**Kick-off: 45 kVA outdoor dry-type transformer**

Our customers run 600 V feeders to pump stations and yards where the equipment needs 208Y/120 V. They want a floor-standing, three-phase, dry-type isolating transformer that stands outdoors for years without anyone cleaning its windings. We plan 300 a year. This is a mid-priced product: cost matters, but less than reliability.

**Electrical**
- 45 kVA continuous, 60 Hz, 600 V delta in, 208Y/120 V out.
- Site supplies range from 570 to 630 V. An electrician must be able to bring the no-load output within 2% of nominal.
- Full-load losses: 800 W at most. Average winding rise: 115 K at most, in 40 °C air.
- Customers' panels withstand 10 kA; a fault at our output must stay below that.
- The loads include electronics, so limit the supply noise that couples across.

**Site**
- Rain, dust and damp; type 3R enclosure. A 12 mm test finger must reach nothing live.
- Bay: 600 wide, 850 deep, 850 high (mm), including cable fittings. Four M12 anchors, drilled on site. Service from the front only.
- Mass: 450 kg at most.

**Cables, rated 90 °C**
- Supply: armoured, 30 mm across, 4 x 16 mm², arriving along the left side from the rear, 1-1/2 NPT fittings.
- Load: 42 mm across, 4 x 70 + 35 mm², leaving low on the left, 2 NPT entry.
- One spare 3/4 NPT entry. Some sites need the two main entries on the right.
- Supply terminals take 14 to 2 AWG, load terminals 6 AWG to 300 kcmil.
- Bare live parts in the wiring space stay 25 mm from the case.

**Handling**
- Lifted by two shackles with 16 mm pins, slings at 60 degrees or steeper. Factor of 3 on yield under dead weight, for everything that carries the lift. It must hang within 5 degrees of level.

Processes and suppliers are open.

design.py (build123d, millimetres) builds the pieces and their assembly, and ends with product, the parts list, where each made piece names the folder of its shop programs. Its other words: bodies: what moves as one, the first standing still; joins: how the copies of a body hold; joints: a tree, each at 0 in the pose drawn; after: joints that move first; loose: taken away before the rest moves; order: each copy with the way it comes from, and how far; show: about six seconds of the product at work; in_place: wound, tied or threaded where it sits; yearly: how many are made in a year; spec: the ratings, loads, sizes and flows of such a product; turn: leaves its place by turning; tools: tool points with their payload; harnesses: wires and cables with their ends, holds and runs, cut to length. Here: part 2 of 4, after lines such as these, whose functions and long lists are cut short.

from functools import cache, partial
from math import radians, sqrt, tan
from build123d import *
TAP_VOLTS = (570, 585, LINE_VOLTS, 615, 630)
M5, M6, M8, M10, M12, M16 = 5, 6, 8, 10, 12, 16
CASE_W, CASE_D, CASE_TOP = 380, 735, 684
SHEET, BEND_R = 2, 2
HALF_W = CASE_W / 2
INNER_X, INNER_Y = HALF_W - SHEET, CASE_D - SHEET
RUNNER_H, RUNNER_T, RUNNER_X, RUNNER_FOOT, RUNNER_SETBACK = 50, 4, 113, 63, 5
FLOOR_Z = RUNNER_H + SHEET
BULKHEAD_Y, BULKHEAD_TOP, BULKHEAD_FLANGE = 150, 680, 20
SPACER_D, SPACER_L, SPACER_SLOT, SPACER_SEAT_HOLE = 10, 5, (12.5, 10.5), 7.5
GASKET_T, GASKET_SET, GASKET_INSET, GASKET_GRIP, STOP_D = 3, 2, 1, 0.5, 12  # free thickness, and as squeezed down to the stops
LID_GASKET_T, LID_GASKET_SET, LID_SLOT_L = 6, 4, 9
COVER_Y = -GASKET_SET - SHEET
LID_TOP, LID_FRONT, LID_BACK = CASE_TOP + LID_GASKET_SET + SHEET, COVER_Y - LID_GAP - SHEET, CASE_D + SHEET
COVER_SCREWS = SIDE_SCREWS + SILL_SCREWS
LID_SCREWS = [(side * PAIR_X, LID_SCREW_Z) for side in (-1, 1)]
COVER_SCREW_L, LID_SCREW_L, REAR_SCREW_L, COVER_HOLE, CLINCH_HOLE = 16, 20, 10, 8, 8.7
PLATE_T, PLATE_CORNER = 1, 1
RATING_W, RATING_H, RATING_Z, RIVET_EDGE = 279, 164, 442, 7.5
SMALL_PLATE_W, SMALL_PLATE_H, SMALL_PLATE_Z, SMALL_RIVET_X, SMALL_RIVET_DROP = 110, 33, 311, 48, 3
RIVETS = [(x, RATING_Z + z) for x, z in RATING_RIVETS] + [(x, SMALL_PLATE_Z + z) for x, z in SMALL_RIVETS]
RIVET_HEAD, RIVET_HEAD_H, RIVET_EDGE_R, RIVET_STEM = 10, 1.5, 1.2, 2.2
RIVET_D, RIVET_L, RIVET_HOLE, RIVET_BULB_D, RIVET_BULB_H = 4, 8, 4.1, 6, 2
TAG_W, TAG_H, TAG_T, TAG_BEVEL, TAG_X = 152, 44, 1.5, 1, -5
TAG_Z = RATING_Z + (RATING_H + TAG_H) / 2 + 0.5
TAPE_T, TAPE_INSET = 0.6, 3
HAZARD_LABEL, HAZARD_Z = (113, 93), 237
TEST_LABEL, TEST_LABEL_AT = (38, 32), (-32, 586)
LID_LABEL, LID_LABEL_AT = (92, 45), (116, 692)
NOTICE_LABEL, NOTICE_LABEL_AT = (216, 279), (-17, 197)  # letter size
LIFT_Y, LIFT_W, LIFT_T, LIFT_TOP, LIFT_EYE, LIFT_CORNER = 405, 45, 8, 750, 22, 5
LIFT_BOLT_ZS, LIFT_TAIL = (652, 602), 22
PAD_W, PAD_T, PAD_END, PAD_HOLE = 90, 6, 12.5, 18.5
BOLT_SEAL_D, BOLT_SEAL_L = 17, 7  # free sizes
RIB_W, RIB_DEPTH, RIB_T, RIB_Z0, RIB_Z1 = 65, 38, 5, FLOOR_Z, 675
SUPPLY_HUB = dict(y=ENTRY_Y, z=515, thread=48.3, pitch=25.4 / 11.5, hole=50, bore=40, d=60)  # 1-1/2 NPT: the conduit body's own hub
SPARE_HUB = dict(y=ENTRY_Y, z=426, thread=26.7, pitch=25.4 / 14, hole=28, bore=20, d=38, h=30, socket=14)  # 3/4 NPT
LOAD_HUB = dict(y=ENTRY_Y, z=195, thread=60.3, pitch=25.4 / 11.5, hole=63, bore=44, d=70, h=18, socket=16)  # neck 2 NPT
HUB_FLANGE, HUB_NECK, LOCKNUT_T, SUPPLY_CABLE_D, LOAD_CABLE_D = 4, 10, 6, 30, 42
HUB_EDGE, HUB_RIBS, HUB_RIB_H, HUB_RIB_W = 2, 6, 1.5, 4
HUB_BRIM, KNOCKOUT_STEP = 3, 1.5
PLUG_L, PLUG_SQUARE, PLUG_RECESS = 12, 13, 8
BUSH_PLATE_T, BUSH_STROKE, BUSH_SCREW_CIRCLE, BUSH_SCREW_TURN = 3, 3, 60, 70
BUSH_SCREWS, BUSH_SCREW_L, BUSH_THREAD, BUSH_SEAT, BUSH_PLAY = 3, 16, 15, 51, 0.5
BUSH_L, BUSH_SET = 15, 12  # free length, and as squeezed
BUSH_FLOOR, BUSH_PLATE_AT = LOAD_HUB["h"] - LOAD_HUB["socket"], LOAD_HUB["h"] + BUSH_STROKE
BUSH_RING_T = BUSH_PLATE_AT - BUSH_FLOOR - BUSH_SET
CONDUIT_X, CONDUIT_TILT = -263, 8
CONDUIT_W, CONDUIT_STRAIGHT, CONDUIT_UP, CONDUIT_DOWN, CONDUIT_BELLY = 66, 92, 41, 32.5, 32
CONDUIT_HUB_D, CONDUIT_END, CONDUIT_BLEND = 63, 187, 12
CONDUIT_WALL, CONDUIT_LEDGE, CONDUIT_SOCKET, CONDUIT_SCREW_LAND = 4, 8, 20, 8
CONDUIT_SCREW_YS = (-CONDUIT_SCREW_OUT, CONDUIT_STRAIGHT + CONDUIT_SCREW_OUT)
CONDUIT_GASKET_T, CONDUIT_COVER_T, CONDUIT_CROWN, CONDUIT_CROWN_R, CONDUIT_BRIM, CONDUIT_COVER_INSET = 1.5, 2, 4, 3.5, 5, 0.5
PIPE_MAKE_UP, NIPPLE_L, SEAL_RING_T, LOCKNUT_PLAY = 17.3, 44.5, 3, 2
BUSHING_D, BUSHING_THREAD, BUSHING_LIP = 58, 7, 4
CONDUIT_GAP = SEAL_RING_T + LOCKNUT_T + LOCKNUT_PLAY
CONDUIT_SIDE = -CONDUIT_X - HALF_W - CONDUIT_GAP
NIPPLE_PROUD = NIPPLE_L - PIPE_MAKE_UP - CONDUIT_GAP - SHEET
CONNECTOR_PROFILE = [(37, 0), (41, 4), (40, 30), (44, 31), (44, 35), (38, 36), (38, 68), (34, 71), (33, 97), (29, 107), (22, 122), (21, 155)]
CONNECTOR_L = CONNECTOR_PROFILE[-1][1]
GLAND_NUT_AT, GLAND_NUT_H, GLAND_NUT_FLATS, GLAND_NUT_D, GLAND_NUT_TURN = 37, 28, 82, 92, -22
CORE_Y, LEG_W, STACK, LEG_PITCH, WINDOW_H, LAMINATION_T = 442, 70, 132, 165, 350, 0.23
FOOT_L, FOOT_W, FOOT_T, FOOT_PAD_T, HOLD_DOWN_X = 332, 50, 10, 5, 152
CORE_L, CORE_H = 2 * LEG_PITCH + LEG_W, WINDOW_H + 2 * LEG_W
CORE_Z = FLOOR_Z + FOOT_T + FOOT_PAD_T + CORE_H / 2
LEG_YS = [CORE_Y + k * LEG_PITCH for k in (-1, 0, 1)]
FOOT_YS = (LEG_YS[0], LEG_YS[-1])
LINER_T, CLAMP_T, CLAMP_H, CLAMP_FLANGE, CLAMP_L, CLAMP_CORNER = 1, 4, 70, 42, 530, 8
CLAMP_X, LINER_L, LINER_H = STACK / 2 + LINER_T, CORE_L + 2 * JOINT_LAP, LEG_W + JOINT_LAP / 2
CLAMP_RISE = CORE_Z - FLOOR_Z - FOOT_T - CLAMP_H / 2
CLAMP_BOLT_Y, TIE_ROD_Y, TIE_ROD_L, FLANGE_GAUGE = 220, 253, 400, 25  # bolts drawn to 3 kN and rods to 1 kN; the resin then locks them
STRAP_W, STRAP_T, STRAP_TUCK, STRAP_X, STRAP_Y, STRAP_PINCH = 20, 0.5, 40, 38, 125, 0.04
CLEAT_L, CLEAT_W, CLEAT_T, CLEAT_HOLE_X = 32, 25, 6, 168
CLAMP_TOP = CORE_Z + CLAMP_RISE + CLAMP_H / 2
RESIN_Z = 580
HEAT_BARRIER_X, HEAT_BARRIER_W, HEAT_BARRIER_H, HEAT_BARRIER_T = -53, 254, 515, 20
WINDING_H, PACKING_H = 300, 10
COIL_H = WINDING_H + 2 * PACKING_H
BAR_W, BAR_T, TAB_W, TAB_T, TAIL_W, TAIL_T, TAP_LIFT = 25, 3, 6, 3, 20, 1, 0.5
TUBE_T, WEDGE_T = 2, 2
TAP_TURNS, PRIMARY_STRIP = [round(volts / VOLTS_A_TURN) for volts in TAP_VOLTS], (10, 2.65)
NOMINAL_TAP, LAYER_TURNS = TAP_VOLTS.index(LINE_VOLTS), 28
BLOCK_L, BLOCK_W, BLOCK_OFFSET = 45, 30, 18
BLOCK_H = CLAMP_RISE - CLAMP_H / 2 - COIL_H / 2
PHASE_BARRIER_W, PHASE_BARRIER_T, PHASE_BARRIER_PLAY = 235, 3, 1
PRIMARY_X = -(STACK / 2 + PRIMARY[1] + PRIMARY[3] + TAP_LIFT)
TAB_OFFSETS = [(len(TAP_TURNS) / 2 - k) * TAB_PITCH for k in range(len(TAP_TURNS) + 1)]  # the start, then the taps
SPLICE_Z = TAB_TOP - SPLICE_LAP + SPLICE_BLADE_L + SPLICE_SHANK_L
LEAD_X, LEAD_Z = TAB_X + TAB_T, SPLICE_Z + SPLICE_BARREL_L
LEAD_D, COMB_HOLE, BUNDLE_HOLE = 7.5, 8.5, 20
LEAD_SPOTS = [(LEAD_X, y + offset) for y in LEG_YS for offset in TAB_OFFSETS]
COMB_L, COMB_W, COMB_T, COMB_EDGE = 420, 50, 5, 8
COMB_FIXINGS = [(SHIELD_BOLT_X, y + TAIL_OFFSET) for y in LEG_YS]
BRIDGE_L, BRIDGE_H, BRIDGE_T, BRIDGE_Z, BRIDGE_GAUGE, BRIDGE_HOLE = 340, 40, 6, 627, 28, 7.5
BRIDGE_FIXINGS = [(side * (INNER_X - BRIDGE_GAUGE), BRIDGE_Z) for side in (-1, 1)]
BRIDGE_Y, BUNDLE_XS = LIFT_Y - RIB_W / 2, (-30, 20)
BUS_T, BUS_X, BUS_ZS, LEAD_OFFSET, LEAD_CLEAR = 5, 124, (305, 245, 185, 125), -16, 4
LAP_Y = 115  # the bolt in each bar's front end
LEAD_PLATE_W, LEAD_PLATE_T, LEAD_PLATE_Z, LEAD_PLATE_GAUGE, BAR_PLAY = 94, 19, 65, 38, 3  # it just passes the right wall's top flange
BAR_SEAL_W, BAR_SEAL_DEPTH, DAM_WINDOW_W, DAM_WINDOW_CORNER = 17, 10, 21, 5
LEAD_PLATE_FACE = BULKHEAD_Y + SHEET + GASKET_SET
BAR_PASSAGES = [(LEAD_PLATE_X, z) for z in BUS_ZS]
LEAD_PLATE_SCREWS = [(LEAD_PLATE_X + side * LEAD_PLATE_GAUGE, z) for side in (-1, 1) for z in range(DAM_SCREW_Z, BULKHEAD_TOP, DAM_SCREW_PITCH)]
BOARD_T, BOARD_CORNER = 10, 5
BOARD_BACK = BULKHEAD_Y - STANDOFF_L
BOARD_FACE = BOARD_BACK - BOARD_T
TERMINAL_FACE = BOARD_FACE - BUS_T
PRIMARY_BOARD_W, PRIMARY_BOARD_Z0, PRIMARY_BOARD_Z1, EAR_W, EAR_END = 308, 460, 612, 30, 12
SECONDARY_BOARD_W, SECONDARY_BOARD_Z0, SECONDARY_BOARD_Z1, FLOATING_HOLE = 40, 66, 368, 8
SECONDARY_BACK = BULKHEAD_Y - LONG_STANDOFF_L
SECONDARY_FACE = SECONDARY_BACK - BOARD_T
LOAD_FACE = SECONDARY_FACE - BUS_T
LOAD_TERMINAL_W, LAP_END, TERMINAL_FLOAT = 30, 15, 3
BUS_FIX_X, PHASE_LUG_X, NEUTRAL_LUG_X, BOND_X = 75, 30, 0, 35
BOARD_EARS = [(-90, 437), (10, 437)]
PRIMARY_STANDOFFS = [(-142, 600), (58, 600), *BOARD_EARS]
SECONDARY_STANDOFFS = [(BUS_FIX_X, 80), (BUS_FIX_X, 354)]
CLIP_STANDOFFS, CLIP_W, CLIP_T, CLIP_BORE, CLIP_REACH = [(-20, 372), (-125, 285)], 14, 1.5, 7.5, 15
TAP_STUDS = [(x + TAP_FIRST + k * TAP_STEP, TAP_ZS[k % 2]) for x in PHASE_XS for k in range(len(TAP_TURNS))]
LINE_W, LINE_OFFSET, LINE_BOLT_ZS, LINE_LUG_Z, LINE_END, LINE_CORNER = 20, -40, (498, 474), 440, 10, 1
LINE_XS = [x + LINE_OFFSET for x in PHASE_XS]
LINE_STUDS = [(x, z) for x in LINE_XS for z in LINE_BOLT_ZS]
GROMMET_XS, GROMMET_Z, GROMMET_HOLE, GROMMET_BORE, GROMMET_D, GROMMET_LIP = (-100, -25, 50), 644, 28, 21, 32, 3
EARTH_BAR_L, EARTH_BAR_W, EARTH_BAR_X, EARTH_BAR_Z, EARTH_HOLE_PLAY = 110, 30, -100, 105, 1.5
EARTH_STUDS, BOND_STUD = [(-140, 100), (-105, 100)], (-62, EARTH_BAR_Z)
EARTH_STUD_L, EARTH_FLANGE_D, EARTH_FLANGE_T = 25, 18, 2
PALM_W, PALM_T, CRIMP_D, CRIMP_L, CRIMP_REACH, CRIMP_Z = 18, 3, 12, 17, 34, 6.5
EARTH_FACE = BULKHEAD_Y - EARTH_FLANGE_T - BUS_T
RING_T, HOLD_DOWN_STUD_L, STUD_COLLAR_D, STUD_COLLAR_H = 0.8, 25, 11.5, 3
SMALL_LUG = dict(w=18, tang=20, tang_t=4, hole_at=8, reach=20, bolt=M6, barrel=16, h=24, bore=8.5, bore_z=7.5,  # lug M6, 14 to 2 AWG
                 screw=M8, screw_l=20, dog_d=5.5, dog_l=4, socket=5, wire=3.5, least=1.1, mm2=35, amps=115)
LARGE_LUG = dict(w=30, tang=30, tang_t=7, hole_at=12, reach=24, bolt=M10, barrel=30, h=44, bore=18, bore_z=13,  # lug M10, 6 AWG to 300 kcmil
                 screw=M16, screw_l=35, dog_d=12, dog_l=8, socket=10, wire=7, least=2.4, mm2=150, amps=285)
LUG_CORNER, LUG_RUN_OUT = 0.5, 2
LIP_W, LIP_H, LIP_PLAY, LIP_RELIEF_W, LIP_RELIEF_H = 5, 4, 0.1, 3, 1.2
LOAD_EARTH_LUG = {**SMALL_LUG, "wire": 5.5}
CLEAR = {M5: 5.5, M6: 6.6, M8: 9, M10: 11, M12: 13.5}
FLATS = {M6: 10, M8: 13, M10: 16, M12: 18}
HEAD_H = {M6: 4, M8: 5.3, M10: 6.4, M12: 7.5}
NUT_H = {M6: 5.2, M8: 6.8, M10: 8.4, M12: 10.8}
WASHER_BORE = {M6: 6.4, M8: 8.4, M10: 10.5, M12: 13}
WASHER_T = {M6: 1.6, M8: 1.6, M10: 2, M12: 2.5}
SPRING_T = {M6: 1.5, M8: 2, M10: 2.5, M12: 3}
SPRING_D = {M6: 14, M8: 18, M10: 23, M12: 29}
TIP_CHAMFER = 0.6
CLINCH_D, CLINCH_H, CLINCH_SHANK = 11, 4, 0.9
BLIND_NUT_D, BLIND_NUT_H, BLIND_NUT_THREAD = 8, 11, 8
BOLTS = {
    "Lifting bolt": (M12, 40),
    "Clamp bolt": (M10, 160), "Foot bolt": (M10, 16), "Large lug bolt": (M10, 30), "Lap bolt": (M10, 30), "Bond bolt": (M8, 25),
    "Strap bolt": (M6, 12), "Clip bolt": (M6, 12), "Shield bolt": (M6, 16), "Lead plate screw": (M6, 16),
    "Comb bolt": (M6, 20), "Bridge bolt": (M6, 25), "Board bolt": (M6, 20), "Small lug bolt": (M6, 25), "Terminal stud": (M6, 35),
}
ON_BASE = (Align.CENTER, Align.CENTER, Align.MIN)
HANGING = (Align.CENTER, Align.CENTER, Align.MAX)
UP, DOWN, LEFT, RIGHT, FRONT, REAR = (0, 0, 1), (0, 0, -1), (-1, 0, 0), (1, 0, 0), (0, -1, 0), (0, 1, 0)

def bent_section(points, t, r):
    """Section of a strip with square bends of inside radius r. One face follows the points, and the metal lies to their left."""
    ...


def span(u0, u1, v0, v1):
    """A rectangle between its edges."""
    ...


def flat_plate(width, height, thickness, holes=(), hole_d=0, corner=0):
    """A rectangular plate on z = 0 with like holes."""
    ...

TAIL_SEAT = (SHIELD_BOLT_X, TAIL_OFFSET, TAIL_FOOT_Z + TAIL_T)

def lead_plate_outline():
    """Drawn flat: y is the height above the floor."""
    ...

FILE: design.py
def make_bar_seal():
    """Two-part silicone paste that doesn't slump, gunned into the lead plate's pocket. It cures on plate and bar wherever the bar has come to stand,
    3 thick at least, and holds back the wet resin."""
    with BuildPart() as seal:
        with BuildSketch():
            SlotCenterToCenter(BAR_W, BAR_SEAL_W, rotation=90)
            Rectangle(BUS_T, BAR_W, mode=Mode.SUBTRACT)
        extrude(amount=BAR_SEAL_DEPTH)
    return seal.part


def make_dam_gasket():
    """Closed-cell silicone foam between lead plate and bulkhead, drawn at its free thickness. Its windows leave the pockets of the bar seals open to the gun."""
    with BuildPart() as gasket:
        with BuildSketch():
            add(lead_plate_outline())
            with Locations(*BAR_PASSAGES):
                RectangleRounded(DAM_WINDOW_W, BAR_W + DAM_WINDOW_W, DAM_WINDOW_CORNER, mode=Mode.SUBTRACT)
            with Locations(*LEAD_PLATE_SCREWS):
                Circle((STOP_D - GASKET_GRIP) / 2, mode=Mode.SUBTRACT)
        extrude(amount=GASKET_T)
    return gasket.part


def make_heat_barrier():
    """A closed-cell slab on the bulkhead's back, which keeps the wiring compartment cool; the resin covers its edges."""
    return flat_plate(HEAT_BARRIER_W, HEAT_BARRIER_H, HEAT_BARRIER_T)


def make_potting():
    """Epoxy in packed quartz sand, 1.95 kg a litre, round all that stands behind the bulkhead. It must conduct 1.2 W/mK to cool the windings.
    It soaks and seals the leads' glass braid."""
    with BuildPart() as resin:
        with BuildSketch(Plane.YZ) as room:
            add(span(BULKHEAD_Y + SHEET, INNER_Y, FLOOR_Z, RESIN_Z))
            fillet(room.vertices().sort_by_distance((INNER_Y, FLOOR_Z))[0], BEND_R)
        extrude(amount=INNER_X, both=True)
        with Locations(*[(x, y, LEAD_Z) for x, y in LEAD_SPOTS]):
            Cylinder(LEAD_D / 2, RESIN_Z - LEAD_Z, align=ON_BASE, mode=Mode.SUBTRACT)
        add([copy for name in potted_pieces() for copy in potted(name)], mode=Mode.SUBTRACT)
    return resin.solids().sort_by(SortBy.VOLUME)[-1]


# ---------------------------------------------------------------- terminals

def make_primary_board():
    """Drawn flat: y is the height above the floor. Two ears carry its lower bolts clear of the jumpers' ring lugs."""
    with BuildPart() as board:
        with BuildSketch() as outline:
            add(span(-PRIMARY_BOARD_W / 2, PRIMARY_BOARD_W / 2, PRIMARY_BOARD_Z0, PRIMARY_BOARD_Z1))
            for x, z in BOARD_EARS:
                add(span(x - EAR_W / 2, x + EAR_W / 2, z - EAR_END, PRIMARY_BOARD_Z0))
            fillet(outline.vertices(), BOARD_CORNER)
            with Locations(*PRIMARY_STANDOFFS, *TAP_STUDS, *LINE_STUDS):
                Circle(CLEAR[M6] / 2, mode=Mode.SUBTRACT)
        extrude(amount=BOARD_T)
    return board.part


def make_secondary_board():
    """Drawn flat. The terminals' studs float in their holes until they are tightened."""
    with BuildPart() as board:
        with BuildSketch() as outline:
            add(span(BUS_FIX_X - SECONDARY_BOARD_W / 2, BUS_FIX_X + SECONDARY_BOARD_W / 2, SECONDARY_BOARD_Z0, SECONDARY_BOARD_Z1))
            fillet(outline.vertices(), BOARD_CORNER)
            for spots, d in ((SECONDARY_STANDOFFS, CLEAR[M6]), (BUS_FIXINGS, FLOATING_HOLE)):
                with Locations(*spots):
                    Circle(d / 2, mode=Mode.SUBTRACT)
        extrude(amount=BOARD_T)
    return board.part


def secondary_terminal(lug_x, *more_bolts):
    """An angle from a bus bar across the secondary board: lug M10. Its slots take up where bar and board have come to stand."""
    path = [(lug_x - LARGE_LUG["reach"], LOAD_FACE), (BUS_X, LOAD_FACE), (BUS_X, LAP_Y + LAP_END)]
    with BuildPart() as terminal:
        extrude(bent_section(path, BUS_T, BUS_T), LOAD_TERMINAL_W / 2, both=True)
        with BuildSketch(Plane.XZ.offset(-LOAD_FACE)):
            for x, bolt in ((lug_x, M10), *more_bolts):
                with Locations((x, 0)):
                    Circle(CLEAR[bolt] / 2)
            with Locations((BUS_FIX_X, 0)):
                SlotCenterToCenter(2 * TERMINAL_FLOAT, CLEAR[M6])
        extrude(amount=-BUS_T, mode=Mode.SUBTRACT)
        with BuildSketch(Plane.YZ.offset(BUS_X)):
            with Locations((LAP_Y, 0)):
                SlotCenterToCenter(2 * TERMINAL_FLOAT, CLEAR[M10])
        extrude(amount=-BUS_T, mode=Mode.SUBTRACT)
    return terminal.part


def make_load_terminal():
    """X1 to X3"""
    return secondary_terminal(PHASE_LUG_X)


def make_neutral_terminal():
    """X0, with a hole of its own for the bond: lug M8."""
    return secondary_terminal(NEUTRAL_LUG_X, (BOND_X, M8))


EARTH_BAR_HOLES = [((x - EARTH_BAR_X, z - EARTH_BAR_Z), d + EARTH_HOLE_PLAY) for (x, z), d in zip((*EARTH_STUDS, BOND_STUD), (M6, M6, M8))]


def make_earth_bar():
    """Tinned copper under both earth lugs and the neutral bond, so that a fault's current returns through no steel."""
    with BuildPart() as bar:
        Box(EARTH_BAR_L, EARTH_BAR_W, BUS_T, align=ON_BASE)
        for spot, d in EARTH_BAR_HOLES:
            with Locations(spot):
                Hole(d / 2)
    return bar.part


def make_line_terminal():
    """H1 to H3, of half-hard copper. The origin lies in the hole for the lug: lug M6."""
    rises = [0, *(z - LINE_LUG_Z for z in LINE_BOLT_ZS)]
    with BuildPart() as terminal:
        with BuildSketch() as outline:
            add(span(-LINE_W / 2, LINE_W / 2, -SMALL_LUG["reach"], max(rises) + LINE_END))
            fillet(outline.vertices(), LINE_CORNER)
            with Locations(*[(0, rise) for rise in rises]):
                Circle(CLEAR[M6] / 2, mode=Mode.SUBTRACT)
        extrude(amount=BUS_T)
    return terminal.part


def lug_screw_y(lug):
    return lug["tang"] - lug["hole_at"] + lug["barrel"] / 2


def lug_mouth_y(lug):
    return lug["tang"] - lug["hole_at"] + lug["barrel"]


def lug_wire_top(lug):
    return lug["bore_z"] - lug["bore"] / 2 + lug["wire"]


def lug_profile(lug):
    """A lip under the barrel hooks over the terminal's square end, so that the lug can't turn on its bolt."""
    heel, mouth, lip = -lug["hole_at"], lug_mouth_y(lug), lug["reach"] + LIP_PLAY
    step, relief = mouth - lug["barrel"], lip - LIP_RELIEF_W
    hook = [(relief, 0), (relief, LIP_RELIEF_H), (lip, LIP_RELIEF_H), (lip, -LIP_H), (lip + LIP_W, -LIP_H), (lip + LIP_W, 0)]
    return [(heel, 0), *hook, (mouth, 0), (mouth, lug["h"]), (step, lug["h"]), (step, lug["tang_t"]), (heel, lug["tang_t"])]


def cable_lug(lug):
    """A slice of an L-shaped extrusion. The origin lies under the bolt hole, and the conductor comes from +y."""
    with BuildPart() as body:
        with BuildSketch(Plane.YZ) as profile:
            Polygon(*lug_profile(lug), align=None)
            fillet(profile.vertices(), LUG_CORNER)
        extrude(amount=lug["w"] / 2, both=True)
        Hole(WASHER_BORE[lug["bolt"]] / 2)
        with BuildSketch(Plane.XZ.offset(-lug_mouth_y(lug))):
            with Locations((0, lug["bore_z"])):
                Circle(lug["bore"] / 2)
        extrude(amount=lug["barrel"] + LUG_RUN_OUT, mode=Mode.SUBTRACT)
        with Locations((0, lug_screw_y(lug), lug["h"])):
            Hole(lug["screw"] / 2, lug["h"] - lug["bore_z"])
    return body.part


def make_small_lug():
    return cable_lug(SMALL_LUG)


def make_large_lug():
    return cable_lug(LARGE_LUG)


# ---------------------------------------------------------------- bought conduit fittings

def hub_body(hub, socket_d):
    """A watertight hub; z = 0 bears on the wall, and its threaded neck points to -z."""
    with BuildPart() as body:
        Cylinder(hub["d"] / 2, hub["h"], align=ON_BASE)
        fillet(body.edges().sort_by(Axis.Z)[-1], HUB_EDGE)
        Cylinder(hub["d"] / 2 + HUB_BRIM, HUB_FLANGE, align=ON_BASE)
        with PolarLocations(hub["d"] / 2, HUB_RIBS):
            Box(2 * HUB_RIB_H, HUB_RIB_W, hub["h"] - 2 * HUB_EDGE, align=ON_BASE)
        Cylinder(hub["thread"] / 2, HUB_NECK, align=HANGING)
        Hole(hub["bore"] / 2)
        with Locations((0, 0, hub["h"])):
            Hole(socket_d / 2, hub["socket"])
    return body.part


def make_spare_hub():
    return hub_body(SPARE_HUB, SPARE_HUB["thread"])


def make_load_hub():
    """The bush sits on the shoulder of its plain bore, and its face is tapped M5."""
    with BuildPart() as body:
        add(hub_body(LOAD_HUB, BUSH_SEAT))
        with Locations((0, 0, LOAD_HUB["h"])), bush_screw_circle():
            Hole(M5 / 2, BUSH_THREAD)
    return body.part


def make_locknut(hub):
    with BuildPart() as nut:
        with BuildSketch():
            RegularPolygon(hub["d"] / 2, 8, major_radius=False, rotation=22.5)
            Circle(hub["thread"] / 2, mode=Mode.SUBTRACT)
        extrude(amount=LOCKNUT_T)
    return nut.part


def make_hub_plug():
    """A recessed pipe plug; z = 0 is its face."""
    with BuildPart() as plug:
        Cylinder(SPARE_HUB["thread"] / 2, PLUG_L, align=HANGING)
        Box(PLUG_SQUARE, PLUG_SQUARE, PLUG_RECESS, align=HANGING, mode=Mode.SUBTRACT)
    return plug.part


def bush_screw_circle():
    return PolarLocations(BUSH_SCREW_CIRCLE / 2, BUSH_SCREWS, BUSH_SCREW_TURN)


def make_sealing_bush():
    """Rubber. Squeezed between the hub's shoulder and the follower ring, it fills the bore and sinks 0.5 into the cable's jacket. Drawn at its free size"""
    return flat_ring(LOAD_CABLE_D + BUSH_PLAY, BUSH_SEAT - BUSH_PLAY, BUSH_L)


def make_bush_plate():
    with BuildPart() as plate:
        add(flat_ring(LOAD_CABLE_D + 2 * BUSH_PLAY, LOAD_HUB["d"], BUSH_PLATE_T))
        fillet(plate.faces().sort_by(Axis.Z)[-1].outer_wire().edges(), BUSH_PLAY)
        with bush_screw_circle():
            Hole(CLEAR[M5] / 2)
    return plate.part


def make_bush_ring():
    """The follower between plate and bush. It slides in the hub's bore"""
    return flat_ring(LOAD_CABLE_D + 2 * BUSH_PLAY, BUSH_SEAT - 2 * BUSH_PLAY, BUSH_RING_T)


def make_nipple():
    """A close nipple of rigid conduit, from z = 0 down, with a taper thread 1-1/2 NPT from each end to its middle."""
    with BuildPart() as nipple:
        Cylinder(SUPPLY_HUB["thread"] / 2, NIPPLE_L, align=HANGING)
        chamfer(nipple.edges().filter_by(GeomType.CIRCLE), TIP_CHAMFER)
        Hole(SUPPLY_HUB["bore"] / 2)
    return nipple.part


def make_conduit_bushing():
    """Its rounded throat keeps the conductors off the nipple's end, which lies on z = 0"""
    with BuildPart() as bushing:
        Cylinder(BUSHING_D / 2, BUSHING_LIP, align=ON_BASE)
        Hole(SUPPLY_HUB["bore"] / 2)
        fillet(bushing.edges().group_by(Axis.Z)[-1], HUB_EDGE)
        Cylinder(BUSHING_D / 2, BUSHING_THREAD, align=HANGING)
        Cylinder(SUPPLY_HUB["thread"] / 2, BUSHING_THREAD, align=HANGING, mode=Mode.SUBTRACT)
    return bushing.part


def make_sealing_ring():
    """A steel ring with a rubber lip, which the outer locknut squeezes onto the wall and into the nipple's thread"""
    return flat_ring(SUPPLY_HUB["thread"] + BUSH_PLAY, CONDUIT_HUB_D, SEAL_RING_T)


def conduit_outline(inset):
    """The conduit body's plan, so far inside its skin."""
    with BuildSketch(mode=Mode.PRIVATE) as outline:
        with Locations((0, CONDUIT_STRAIGHT / 2)):
            SlotCenterToCenter(CONDUIT_STRAIGHT, CONDUIT_W - 2 * inset, rotation=90)
    return outline.sketch


def conduit_trough(inset, top):
    with BuildPart() as trough:
        extrude(Plane.XY.offset(top) * conduit_outline(inset), top + CONDUIT_DOWN - inset, dir=DOWN)
        fillet(trough.edges().group_by(Axis.Z)[0], CONDUIT_BELLY - inset)
    return trough.part


def conduit_opening():
    half = CONDUIT_W / 2 - CONDUIT_BRIM
    return span(-half, half, CONDUIT_SCREW_YS[0] + CONDUIT_SCREW_LAND, CONDUIT_SCREW_YS[1] - CONDUIT_SCREW_LAND)


def make_conduit_body():
    """A cast side elbow, 1-1/2 NPT: one hub along x, one along y, open at the top."""
    mouths = ((Plane.YZ.offset(CONDUIT_SIDE), CONDUIT_SIDE), (Plane.ZX.offset(CONDUIT_END), CONDUIT_END - CONDUIT_STRAIGHT))
    with BuildPart() as body:
        add(conduit_trough(0, CONDUIT_UP))
        for mouth, length in mouths:
            with Locations(mouth):
                Cylinder(CONDUIT_HUB_D / 2, length, align=HANGING)
            fillet(body.edges(Select.NEW), CONDUIT_BLEND)
        add(conduit_trough(CONDUIT_WALL, CONDUIT_UP - CONDUIT_LEDGE), mode=Mode.SUBTRACT)
        extrude(Plane.XY.offset(CONDUIT_UP) * conduit_opening(), CONDUIT_LEDGE, dir=DOWN, mode=Mode.SUBTRACT)
        for mouth, length in mouths:
            with Locations(mouth):
                CounterBoreHole(SUPPLY_HUB["bore"] / 2, SUPPLY_HUB["thread"] / 2, CONDUIT_SOCKET, length)
        with Locations(*[(0, y, CONDUIT_UP) for y in CONDUIT_SCREW_YS]):
            Hole(M6 / 2, CONDUIT_LEDGE)
    return body.part


def make_conduit_gasket():
    with BuildPart() as gasket:
        with BuildSketch():
            add(conduit_outline(CONDUIT_COVER_INSET))
            add(conduit_opening(), mode=Mode.SUBTRACT)
            with Locations(*[(0, y) for y in CONDUIT_SCREW_YS]):
                Circle(CLEAR[M6] / 2, mode=Mode.SUBTRACT)
        extrude(amount=CONDUIT_GASKET_T)
    return gasket.part


def make_conduit_cover():
    with BuildPart() as cover:
        extrude(conduit_outline(CONDUIT_BRIM), CONDUIT_COVER_T + CONDUIT_CROWN)
        fillet(cover.edges().group_by(Axis.Z)[-1], CONDUIT_CROWN_R)
        extrude(conduit_outline(CONDUIT_COVER_INSET), CONDUIT_COVER_T)
        with Locations(*[(0, y) for y in CONDUIT_SCREW_YS]):
            Hole(CLEAR[M6] / 2)
    return cover.part


def make_cable_connector():
    neck, depth = SUPPLY_HUB["thread"] / 2, PIPE_MAKE_UP
    with BuildPart() as connector:
        with BuildSketch(Plane.XY.offset(GLAND_NUT_AT)):
            RegularPolygon(GLAND_NUT_FLATS / 2, 6, major_radius=False, rotation=GLAND_NUT_TURN)
            Circle(GLAND_NUT_D / 2, mode=Mode.INTERSECT)
        extrude(amount=GLAND_NUT_H)
        with BuildSketch(Plane.XZ):
            Polygon((0, -depth), (neck, -depth), (neck, 0), *CONNECTOR_PROFILE, (0, CONNECTOR_L), align=None)
        revolve(axis=Axis.Z)
        Hole(SUPPLY_CABLE_D / 2)
    return connector.part


def make_lead_grommet():
    with BuildPart() as grommet:
        Cylinder(GROMMET_D / 2, SHEET + 2 * GROMMET_LIP)
        Hole(GROMMET_BORE / 2)
        fillet(grommet.edges().filter_by(GeomType.CIRCLE), GROMMET_LIP / 2)
        with BuildSketch():
            Circle(GROMMET_D / 2)
            Circle(GROMMET_HOLE / 2, mode=Mode.SUBTRACT)
        extrude(amount=SHEET / 2, both=True, mode=Mode.SUBTRACT)
    return grommet.part


def make_bond_lug():
    """A tubular lug for 35 mm2, as crimped solid on its strands: lug M8. The origin lies under its hole, and the wire comes from +y."""
    neck = CRIMP_REACH - CRIMP_L
    with BuildPart() as lug:
        with BuildSketch():
            Circle(PALM_W / 2)
            Polygon((PALM_W / 2, 0), (CRIMP_D / 2, neck), (-CRIMP_D / 2, neck), (-PALM_W / 2, 0), align=None)
            Circle(WASHER_BORE[M8] / 2, mode=Mode.SUBTRACT)
        extrude(amount=PALM_T)
        with Locations(Plane((0, CRIMP_REACH, CRIMP_Z), z_dir=REAR)):
            Cylinder(CRIMP_D / 2, CRIMP_L + PALM_T, align=HANGING)
    return lug.part


def make_cable_clip():
    """A P-clip, shut; the origin lies under its bolt hole."""
    loop = CLIP_BORE / 2 + CLIP_T
    with BuildPart() as clip:
        with BuildSketch(Plane.YZ):
            add(span(-CLIP_REACH, CLIP_W / 2, 0, 2 * CLIP_T))
            with Locations((-CLIP_REACH, loop)):
                Circle(loop)
                Circle(CLIP_BORE / 2, mode=Mode.SUBTRACT)
        extrude(amount=CLIP_W / 2, both=True)
        Hole(CLEAR[M6] / 2)
    return clip.part


# ---------------------------------------------------------------- standard parts

def hexagon(d, height, chamfered):
    """A bolt's head or a nut's body."""
    corner = FLATS[d] / sqrt(3)
    with BuildPart() as body:
        Cylinder(corner + 0.1, height, align=ON_BASE)
        if chamfered:
            chamfer(body.edges().filter_by(GeomType.CIRCLE), corner + 0.2 - FLATS[d] / 2)
        with BuildSketch():
            RegularPolygon(corner, 6)
        extrude(amount=height, mode=Mode.INTERSECT)
    return body.part


def make_bolt(name, chamfered=True):
    """ISO 4017"""
    d, length = BOLTS[name]
    with BuildPart() as bolt:
        Cylinder(d / 2, length, align=HANGING)
        if chamfered:
            chamfer(bolt.edges().sort_by(Axis.Z)[0], TIP_CHAMFER)
        add(hexagon(d, HEAD_H[d], chamfered))
    return bolt.part


def make_nut(d, chamfered=True):
    """ISO 4032"""
    with BuildPart() as nut:
        add(hexagon(d, NUT_H[d], chamfered))
        Hole(d / 2)
    return nut.part


def flat_ring(bore, outside, thickness):
    with BuildPart() as ring:
        Cylinder(outside / 2, thickness, align=ON_BASE)
        Hole(bore / 2)
    return ring.part


def make_washer(d):
    """ISO 7089"""
    return flat_ring(WASHER_BORE[d], 2 * d, WASHER_T[d])


def make_spring_washer(d):
    """DIN 6796 conical washer, pressed flat"""
    return flat_ring(WASHER_BORE[d], SPRING_D[d], SPRING_T[d])


def make_lid_spacer():
    """The screw clamps it on the cover, through the lid's rim"""
    return flat_ring(WASHER_BORE[M6], SPACER_D, SPACER_L)


def make_bolt_seal():
    """A rubber sleeve on each lifting bolt, squeezed between lug and wall. Drawn at its free length"""
    return flat_ring(M12, BOLT_SEAL_D, BOLT_SEAL_L)


def round_head_screw(d, length, head_d, head_h, edge, recess, depth):
    with BuildPart() as screw:
        Cylinder(head_d / 2, head_h, align=ON_BASE)
        fillet(screw.edges().sort_by(Axis.Z)[-1], edge)
        Cylinder(d / 2, length, align=HANGING)
        chamfer(screw.edges().sort_by(Axis.Z)[0], TIP_CHAMFER)
        extrude(Plane.XY.offset(head_h) * recess, depth, dir=DOWN, mode=Mode.SUBTRACT)
    return screw.part


def make_pan_screw(length):
    return round_head_screw(M6, length, head_d=12, head_h=4.6, edge=3, recess=Rectangle(3.4, 3.4), depth=3)


def make_slotted_screw():
    """ISO 1207 M6"""
    return round_head_screw(M6, COVER_SCREW_L, head_d=10, head_h=3.9, edge=0.8, recess=Rectangle(12, 1.6), depth=1.6)


def make_cap_screw():
    """ISO 4762 M5"""
    return round_head_screw(M5, BUSH_SCREW_L, head_d=8.5, head_h=5, edge=0.5, recess=RegularPolygon(2, 6, major_radius=False), depth=2.75)


def make_wire_screw(lug):
    """ISO 4028. The dog point reaches down the round bore to the thinnest conductor."""
    with BuildPart() as screw:
        Cylinder(lug["screw"] / 2, lug["screw_l"] - lug["dog_l"], align=HANGING)
        chamfer(screw.edges().sort_by(Axis.Z)[0], TIP_CHAMFER)
        Cylinder(lug["dog_d"] / 2, lug["screw_l"], align=HANGING)
        with BuildSketch():
            RegularPolygon(lug["screw"] / 4, 6, major_radius=False)
        extrude(amount=-lug["socket"], mode=Mode.SUBTRACT)
    return screw.part


def make_rod(d, length):
    """Threaded rod, from z = 0 down"""
    with BuildPart() as rod:
        Cylinder(d / 2, length, align=HANGING)
    return rod.part


def weld_stud(d, length, foot_d, foot_h):
    """Welded at z = 0"""
    with BuildPart() as stud:
        Cylinder(d / 2, length, align=ON_BASE)
        chamfer(stud.edges().sort_by(Axis.Z)[-1], TIP_CHAMFER)
        Cylinder(foot_d / 2, foot_h, align=ON_BASE)
    return stud.part


def make_earth_stud(d):
    """Stainless. The earth bar seats on its flange, which is masked from the powder coat"""
    return weld_stud(d, EARTH_STUD_L, EARTH_FLANGE_D, EARTH_FLANGE_T)


def make_hold_down_stud():
    """ISO 13918 RD M10, with the collar that the arc leaves"""
    return weld_stud(M10, HOLD_DOWN_STUD_L, STUD_COLLAR_D, STUD_COLLAR_H)


def make_clinch_nut():
    with BuildPart() as nut:
        Cylinder(CLINCH_D / 2, CLINCH_H, align=ON_BASE)
        Cylinder(CLINCH_HOLE / 2, CLINCH_SHANK, align=HANGING)
        Hole(M6 / 2)
    return nut.part


def make_blind_nut():
    """A clinch nut with a closed end, which lets no rain in"""
    with BuildPart() as nut:
        add(make_clinch_nut())
        Cylinder(BLIND_NUT_D / 2, BLIND_NUT_H, align=ON_BASE)
        Cylinder(M6 / 2, BLIND_NUT_THREAD, align=ON_BASE, mode=Mode.SUBTRACT)
    return nut.part


def make_rivet():
    """A sealed blind rivet as set"""
    grip = PLATE_T + SHEET
    with BuildPart() as rivet:
        Cylinder(RIVET_HEAD / 2, RIVET_HEAD_H, align=ON_BASE)
        fillet(rivet.edges().sort_by(Axis.Z)[-1], RIVET_EDGE_R)
        Cylinder(RIVET_D / 2, RIVET_L, align=HANGING)
        with Locations((0, 0, -grip)):
            Cylinder(RIVET_BULB_D / 2, RIVET_BULB_H, align=HANGING)
        with Locations((0, 0, RIVET_HEAD_H)):
            Hole(RIVET_STEM / 2, grip)
    return rivet.part


# ---------------------------------------------------------------- where the copies stand

def facing(point, way):
    """A place whose z points that way; on upright faces its y points up."""
    across = RIGHT if way in (UP, DOWN) else Vector(UP).cross(Vector(way))
    return Plane(point, x_dir=across, z_dir=way).location


def raised(seats, height):
    return [seat * Pos(0, 0, height) for seat in seats]


def on_front(spots, y, way=FRONT):
    return [facing((x, y, z), way) for x, z in spots]


SIDES = ((-1, LEFT), (1, RIGHT))
HERE = [Location()]
COILS = [Pos(0, y, CORE_Z) for y in LEG_YS]
COIL_ENDS = [coil * Pos(0, 0, end * (WINDING_H + PACKING_H) / 2) for coil in COILS for end in (-1, 1)]
WEDGE_SPOTS = ((0, LEG_W), (0, STACK), (0, LEG_W), (-LEAD_OFFSET, STACK))  # the last wedge bears on the start lead
CLAMP_ZS = (CORE_Z - CLAMP_RISE, CORE_Z + CLAMP_RISE)
ROD_SPOTS = [(side * (CLAMP_X + FLANGE_GAUGE), CORE_Y + end * TIE_ROD_Y) for side in (-1, 1) for end in (-1, 1)]
HOLD_DOWN_SPOTS = [(side * HOLD_DOWN_X, y) for y in FOOT_YS for side in (-1, 1)]

BUS_FIXINGS = [(BUS_FIX_X, z) for z in BUS_ZS]
CONDUIT = Pos(CONDUIT_X, SUPPLY_HUB["y"], SUPPLY_HUB["z"]) * Rot(CONDUIT_TILT, 0, 0)
CONNECTOR = CONDUIT * facing((0, CONDUIT_END, 0), REAR)

# Seats: the faces that washers lie on
LIFT_HEADS = [facing((side * (HALF_W + PAD_T + LIFT_T), LIFT_Y, z), way) for side, way in SIDES for z in LIFT_BOLT_ZS]
LIFT_NUTS = [facing((side * (INNER_X - RIB_T), LIFT_Y, z), (-side, 0, 0)) for side in (-1, 1) for z in LIFT_BOLT_ZS]
CLAMP_HEADS, CLAMP_NUTS = ([facing((side * (CLAMP_X + CLAMP_T), CORE_Y + end * CLAMP_BOLT_Y, z), way) for z in CLAMP_ZS for end in (-1, 1)] for side, way in SIDES)
ROD_NUTS = [facing((x, y, CORE_Z + way[2] * (CLAMP_RISE - CLAMP_H / 2 + CLAMP_T)), way) for way in (DOWN, UP) for x, y in ROD_SPOTS]
FOOT_HEADS = [Pos(side * (CLAMP_X + FLANGE_GAUGE), y, FLOOR_Z + FOOT_T + CLAMP_T) for y in FOOT_YS for side in (-1, 1)]
HOLD_DOWN_NUTS = [Pos(x, y, FLOOR_Z + FOOT_T) for x, y in HOLD_DOWN_SPOTS]
STRAP_HEAD = [Pos(CLEAT_HOLE_X, CORE_Y + STRAP_Y, CLAMP_TOP + STRAP_T)]
SHIELD_NUTS = [coil * Pos(TAIL_SEAT) for coil in COILS]
COMB_HEADS = [Pos(x, y, CLAMP_TOP + COMB_T) for x, y in COMB_FIXINGS]
BRIDGE_HEADS, BRIDGE_NUTS = on_front(BRIDGE_FIXINGS, BRIDGE_Y - BRIDGE_T), on_front(BRIDGE_FIXINGS, BRIDGE_Y + RIB_T, REAR)
BOARD_HEADS = on_front(PRIMARY_STANDOFFS, BOARD_FACE) + on_front(SECONDARY_STANDOFFS, SECONDARY_FACE)
CLIP_SEATS = [seat * Rot(0, 0, turn) for seat, turn in zip(on_front(CLIP_STANDOFFS, BOARD_BACK), (0, -90))]
STUD_HEADS = on_front(TAP_STUDS + LINE_STUDS, BOARD_BACK, REAR) + on_front(BUS_FIXINGS, SECONDARY_BACK, REAR)
STUD_NUTS = on_front(TAP_STUDS, BOARD_FACE) + on_front(LINE_STUDS, TERMINAL_FACE) + on_front(BUS_FIXINGS, LOAD_FACE)
RING_SEATS = raised(STUD_NUTS[:-len(BUS_ZS)], WASHER_T[M6] + NUT_H[M6])
JUMPERED = range(NOMINAL_TAP, len(TAP_STUDS), len(TAP_TURNS))
RING_NUTS = [seat * Pos(0, 0, RING_T * (2 if k in JUMPERED else 1)) for k, seat in enumerate(RING_SEATS)]
SMALL_LUGS = [facing((x, TERMINAL_FACE, LINE_LUG_Z), FRONT) * Rot(0, 0, 180) for x in LINE_XS] + on_front(EARTH_STUDS[:2], EARTH_FACE)
LARGE_LUG_SPOTS = list(zip(3 * [PHASE_LUG_X] + [NEUTRAL_LUG_X], BUS_ZS))
LARGE_LUGS = [seat * Rot(0, 0, 90) for seat in on_front(LARGE_LUG_SPOTS, LOAD_FACE)]
SMALL_LUG_SIZES, LARGE_LUG_SIZES = 4 * [SMALL_LUG] + [LOAD_EARTH_LUG], 4 * [LARGE_LUG]
SMALL_LUG_HEADS = on_front([(x, LINE_LUG_Z) for x in LINE_XS], BOARD_FACE, REAR)
LARGE_LUG_HEADS = on_front(LARGE_LUG_SPOTS, SECONDARY_FACE, REAR)
SMALL_LUG_NUTS, LARGE_LUG_NUTS = raised(SMALL_LUGS, SMALL_LUG["tang_t"]), raised(LARGE_LUGS, LARGE_LUG["tang_t"])
LAP_HEADS, LAP_NUTS = ([facing((BUS_X + side * BUS_T, LAP_Y, z), way) for z in BUS_ZS] for side, way in SIDES)
BOND_HEAD = on_front([(BOND_X, BUS_ZS[3])], SECONDARY_FACE, REAR)
BOND_SEATS = on_front([(BOND_X, BUS_ZS[3])], LOAD_FACE) + on_front([BOND_STUD], EARTH_FACE)
BOND_LUGS = [seat * Rot(0, 0, turn) for seat, turn in zip(BOND_SEATS, (180, -90))]
TAP_TABS = [f"Tap tab {volts}" for volts in TAP_VOLTS]


def hub_seat(hub):
    return [facing((-HALF_W, hub["y"], hub["z"]), LEFT)]


def locknut_seat(hub):
    return [facing((-INNER_X, hub["y"], hub["z"]), RIGHT)]


def lug_screws(places, lugs):
    """The wire screws, run down on their conductors."""
    return [place * Pos(0, lug_screw_y(lug), lug_wire_top(lug) + lug["screw_l"]) for place, lug in zip(places, lugs)]


PLACES = {
    "Runner": [Pos(side * RUNNER_X, CASE_D / 2, 0) * Rot(0, 0, turn) for side, turn in ((-1, 180), (1, 0))],
    "Lug pad": [facing((side * HALF_W, LIFT_Y, sum(LIFT_BOLT_ZS) / 2), way) for side, way in SIDES],
    "Wall rib": [Pos(side * INNER_X, LIFT_Y) * Rot(0, 0, turn) for side, turn in ((-1, 0), (1, 180))],
    "Earth cleat": [Pos(INNER_X - CLEAT_L / 2, CORE_Y + STRAP_Y, CLAMP_TOP - CLEAT_T)],
    "Standoff": on_front(PRIMARY_STANDOFFS + CLIP_STANDOFFS, BULKHEAD_Y),
    "Long standoff": on_front(SECONDARY_STANDOFFS, BULKHEAD_Y),
    "Earth stud": on_front(EARTH_STUDS, BULKHEAD_Y),
    "Bond stud": on_front([BOND_STUD], BULKHEAD_Y),
    "Earth bar": on_front([(EARTH_BAR_X, EARTH_BAR_Z)], EARTH_FACE + BUS_T),
    "Heat barrier": on_front([(HEAT_BARRIER_X, FLOOR_Z + HEAT_BARRIER_H / 2)], BULKHEAD_Y + SHEET, REAR),
    "Hold-down stud": [Pos(x, y, FLOOR_Z) for x, y in HOLD_DOWN_SPOTS],
    "Clinch nut": on_front(COVER_SCREWS + LID_SCREWS, SHEET, REAR),
    "Blind nut": on_front(LID_SCREWS, INNER_Y),
    "Bolt seal": raised(LIFT_HEADS, -LIFT_T - (PAD_T + BOLT_SEAL_L) / 2),
    "Lifting lug": [facing((side * (HALF_W + PAD_T), LIFT_Y, LIFT_BOLT_ZS[0]), way) for side, way in SIDES],
    "Lifting bolt": raised(LIFT_HEADS, WASHER_T[M12]),
    "Lifting washer": LIFT_HEADS,
    "Lifting lock washer": LIFT_NUTS,
    "Lifting nut": raised(LIFT_NUTS, SPRING_T[M12]),
    "Lid": [Pos(0, 0, LID_TOP)],
    "Lid gasket": [Pos(0, CASE_D / 2, LID_TOP - SHEET - LID_GASKET_T)],
    "Lid label": [Pos(*LID_LABEL_AT, LID_TOP)],
    "Notice label": [Pos(*NOTICE_LABEL_AT, LID_TOP)],
    "Lid spacer": on_front(LID_SCREWS, COVER_Y),
    "Lid screw": on_front(LID_SCREWS, COVER_Y - SPACER_L),
    "Rear lid screw": on_front(LID_SCREWS, LID_BACK, REAR),
    "Wiring cover": on_front([(0, 0)], -GASKET_SET),
    "Cover gasket": on_front([(0, 0)], GASKET_T - GASKET_SET),
    "Gasket stop": on_front(COVER_SCREWS + LID_SCREWS, 0) + on_front(LEAD_PLATE_SCREWS, LEAD_PLATE_FACE),
    "Cover screw": on_front(COVER_SCREWS, COVER_Y),
    "Rating plate": on_front([(0, RATING_Z)], COVER_Y),
    "Small plate": on_front([(0, SMALL_PLATE_Z)], COVER_Y),
    "Plate rivet": on_front(RIVETS, COVER_Y - PLATE_T),
    "Tag tape": on_front([(TAG_X, TAG_Z)], COVER_Y),
    "Equipment tag": on_front([(TAG_X, TAG_Z)], COVER_Y - TAPE_T),
    "Hazard label": on_front([(0, HAZARD_Z)], COVER_Y),
    "Test label": on_front([TEST_LABEL_AT], COVER_Y),
    **{name: [facing((0, CORE_Y, CORE_Z), RIGHT) * Rot(0, 0, turn) * Pos(0, -CORE_H / 2)] for name, turn in (("Yoke", 0), ("Top yoke", 180))},
    "Outer leg": [facing((0, CORE_Y, CORE_Z), RIGHT) * Rot(0, 0, turn) * Pos(LEG_PITCH, 0) for turn in (180, 0)],
    "Centre leg": [facing((0, CORE_Y, CORE_Z), RIGHT)],
    "Yoke liner": [facing((side * STACK / 2, CORE_Y, CORE_Z + end * (WINDOW_H + LINER_H) / 2), way) for end in (-1, 1) for side, way in SIDES],
    "Yoke clamp": [Pos(side * CLAMP_X, CORE_Y, z) * Rot(0, 0, turn) for z in CLAMP_ZS for side, turn in ((-1, 180), (1, 0))],
    "Clamp bolt": raised(CLAMP_HEADS, WASHER_T[M10]),
    "Clamp washer": CLAMP_HEADS + CLAMP_NUTS,
    "Clamp nut": raised(CLAMP_NUTS, WASHER_T[M10]),
    "Tie rod": [Pos(x, y, CORE_Z + TIE_ROD_L / 2) for x, y in ROD_SPOTS],
    "Tie rod washer": ROD_NUTS,
    "Tie rod nut": raised(ROD_NUTS, WASHER_T[M10]),
    "Core foot": [Pos(0, y, FLOOR_Z) for y in FOOT_YS],
    "Foot pad": [Pos(0, y, FLOOR_Z + FOOT_T) for y in FOOT_YS],
    "Foot washer": FOOT_HEADS,
    "Foot bolt": raised(FOOT_HEADS, SPRING_T[M10]),
    "Hold-down washer": HOLD_DOWN_NUTS,
    "Hold-down nut": raised(HOLD_DOWN_NUTS, WASHER_T[M10]),
    "Core earth strap": [Pos(0, CORE_Y + STRAP_Y, CLAMP_TOP)],
    "Strap washer": STRAP_HEAD,
    "Strap bolt": raised(STRAP_HEAD, SPRING_T[M6]),
    "Coil tube": COILS,
    "Secondary winding": COILS,
    "Secondary packing": COIL_ENDS,
    "Secondary wrap": COILS,
    "Electrostatic shield": COILS,
    "Shield bolt": [facing(seat.position, DOWN) for seat in raised(SHIELD_NUTS, -TAIL_T - CLAMP_T)],
    "Shield washer": SHIELD_NUTS,
    "Shield nut": raised(SHIELD_NUTS, SPRING_T[M6]),
    "Winding barrier": COILS,
    "Primary winding": COILS,
    "Primary packing": COIL_ENDS,
    "Coil wrap": COILS,
    "Tap liner": [coil * facing((PRIMARY_X, 0, 0), RIGHT) for coil in COILS],
    **{name: [coil * Pos(0, offset) for coil in COILS] for name, offset in zip(TAP_TABS, TAB_OFFSETS[1:])},
    "Leg wedge": [coil * Rot(0, 0, 90 * k) * Pos(along, across / 2 + TUBE_T) for coil in COILS for k, (along, across) in enumerate(WEDGE_SPOTS)],
    "Coil block": [Pos(side * (CLAMP_X + BLOCK_L / 2), y + side * BLOCK_OFFSET, z) for z in (CORE_Z - COIL_H / 2 - BLOCK_H, CORE_Z + COIL_H / 2) for y in LEG_YS for side in (-1, 1)],
    "Phase barrier": [facing((0, y + (LEG_PITCH + PHASE_BARRIER_T) / 2, CORE_Z - PHASE_BARRIER_PLAY / 2), FRONT) for y in LEG_YS[:2]],
    "Lead comb": [Pos(0, 0, CLAMP_TOP)],
    "Comb washer": COMB_HEADS,
    "Comb bolt": raised(COMB_HEADS, WASHER_T[M6]),
    "Comb nut": [facing((x, y, CLAMP_TOP - CLAMP_T), DOWN) for x, y in COMB_FIXINGS],
    **{name: [Pos(x, y, SPLICE_Z) for x, y in LEAD_SPOTS] for name in ("Splice blade", "Splice barrel")},
    "Lead bridge": on_front([(0, BRIDGE_Z)], BRIDGE_Y),
    "Bridge washer": BRIDGE_HEADS,
    "Bridge bolt": raised(BRIDGE_HEADS, WASHER_T[M6]),
    "Bridge lock washer": BRIDGE_NUTS,
    "Bridge nut": raised(BRIDGE_NUTS, SPRING_T[M6]),
    "Start lead": [coil * Pos(0, LEAD_OFFSET) for coil in COILS],
    **{f"Finish lead X{k + 1}": [coil * Pos(0, LEAD_OFFSET)] for k, coil in enumerate(COILS)},
    "Short bus bar": [Pos(0, 0, BUS_ZS[0])],
    "Middle bus bar": [Pos(0, 0, BUS_ZS[1])],
    "Long bus bar": [Pos(0, 0, z) for z in BUS_ZS[2:]],
    "Lead plate": on_front([(0, 0)], LEAD_PLATE_FACE + LEAD_PLATE_T),
    "Dam gasket": on_front([(0, 0)], LEAD_PLATE_FACE),
    "Bar seal": on_front(BAR_PASSAGES, LEAD_PLATE_FACE + BAR_SEAL_DEPTH),
    "Lead plate screw": on_front(LEAD_PLATE_SCREWS, BULKHEAD_Y),
    "Lead grommet": on_front([(x, GROMMET_Z) for x in GROMMET_XS], BULKHEAD_Y + SHEET / 2),
    "Primary board": on_front([(0, 0)], BOARD_BACK),
    "Secondary board": on_front([(0, 0)], SECONDARY_BACK),
    "Board washer": BOARD_HEADS,
    "Board lock washer": raised(BOARD_HEADS, WASHER_T[M6]),
    "Board bolt": raised(BOARD_HEADS, WASHER_T[M6] + SPRING_T[M6]),
    "Cable clip": CLIP_SEATS,
    "Clip washer": raised(CLIP_SEATS, 2 * CLIP_T),
    "Clip bolt": raised(CLIP_SEATS, 2 * CLIP_T + WASHER_T[M6]),
    "Line terminal": on_front([(x, LINE_LUG_Z) for x in LINE_XS], BOARD_FACE),
    "Load terminal": [Pos(0, 0, z) for z in BUS_ZS[:3]],
    "Neutral terminal": [Pos(0, 0, BUS_ZS[3])],
    "Lap bolt": raised(LAP_HEADS, WASHER_T[M10]),
    "Lap washer": LAP_HEADS + LAP_NUTS,
    "Lap lock washer": raised(LAP_NUTS, WASHER_T[M10]),
    "Lap nut": raised(LAP_NUTS, WASHER_T[M10] + SPRING_T[M10]),
    "Bond bolt": raised(BOND_HEAD, WASHER_T[M8]),
    "Bond washer": BOND_HEAD,
    "Bond lug": BOND_LUGS,
    "Bond lock washer": raised(BOND_SEATS, PALM_T),
    "Bond nut": raised(BOND_SEATS, PALM_T + SPRING_T[M8]),
    "Terminal stud": raised(STUD_HEADS, WASHER_T[M6] + SPRING_T[M6]),
    "Stud lock washer": raised(STUD_HEADS, WASHER_T[M6]),
    "Stud washer": STUD_HEADS + STUD_NUTS,
    "Stud nut": raised(STUD_NUTS, WASHER_T[M6]),
    "Ring washer": RING_NUTS,
    "Ring nut": raised(RING_NUTS, SPRING_T[M6]),
    "Small lug": SMALL_LUGS,
    "Small lug bolt": raised(SMALL_LUG_HEADS, WASHER_T[M6]),
    "Small lug washer": SMALL_LUG_NUTS + SMALL_LUG_HEADS,
    "Small lug lock washer": raised(SMALL_LUG_NUTS, WASHER_T[M6]),
    "Small lug nut": raised(SMALL_LUG_NUTS, WASHER_T[M6] + SPRING_T[M6]),
    "Small wire screw": lug_screws(SMALL_LUGS, SMALL_LUG_SIZES),
    "Large lug": LARGE_LUGS,
    "Large lug bolt": raised(LARGE_LUG_HEADS, WASHER_T[M10]),
    "Large lug washer": LARGE_LUG_NUTS + LARGE_LUG_HEADS,
    "Large lug lock washer": raised(LARGE_LUG_NUTS, WASHER_T[M10]),
    "Large lug nut": raised(LARGE_LUG_NUTS, WASHER_T[M10] + SPRING_T[M10]),
    "Large wire screw": lug_screws(LARGE_LUGS, LARGE_LUG_SIZES),
    "Sealing ring": hub_seat(SUPPLY_HUB),
    "Spare hub": hub_seat(SPARE_HUB),
    "Load hub": hub_seat(LOAD_HUB),
    "Spare locknut": locknut_seat(SPARE_HUB),
    "Load locknut": locknut_seat(LOAD_HUB),
    "Hub plug": raised(hub_seat(SPARE_HUB), SPARE_HUB["h"]),
    "Nipple": raised(hub_seat(SUPPLY_HUB), CONDUIT_GAP + PIPE_MAKE_UP),
    "Outer locknut": raised(hub_seat(SUPPLY_HUB), SEAL_RING_T),
    "Inner locknut": locknut_seat(SUPPLY_HUB),
    "Conduit bushing": raised(locknut_seat(SUPPLY_HUB), NIPPLE_PROUD),
    "Sealing bush": raised(hub_seat(LOAD_HUB), BUSH_FLOOR - (BUSH_L - BUSH_SET) / 2),
    "Bush ring": raised(hub_seat(LOAD_HUB), BUSH_FLOOR + BUSH_SET),
    "Bush plate": raised(hub_seat(LOAD_HUB), BUSH_PLATE_AT),
    "Bush screw": raised([hub_seat(LOAD_HUB)[0] * spot for spot in bush_screw_circle()], BUSH_PLATE_AT + BUSH_PLATE_T),
    "Conduit body": [CONDUIT],
    "Conduit gasket": raised([CONDUIT], CONDUIT_UP),
    "Conduit cover": raised([CONDUIT], CONDUIT_UP + CONDUIT_GASKET_T),
    "Conduit screw": [CONDUIT * Pos(0, y, CONDUIT_UP + CONDUIT_GASKET_T + CONDUIT_COVER_T + CONDUIT_CROWN) for y in CONDUIT_SCREW_YS],
    "Cable connector": [CONNECTOR],
}


def placed(name, piece):
    return [place * piece for place in PLACES[name]]
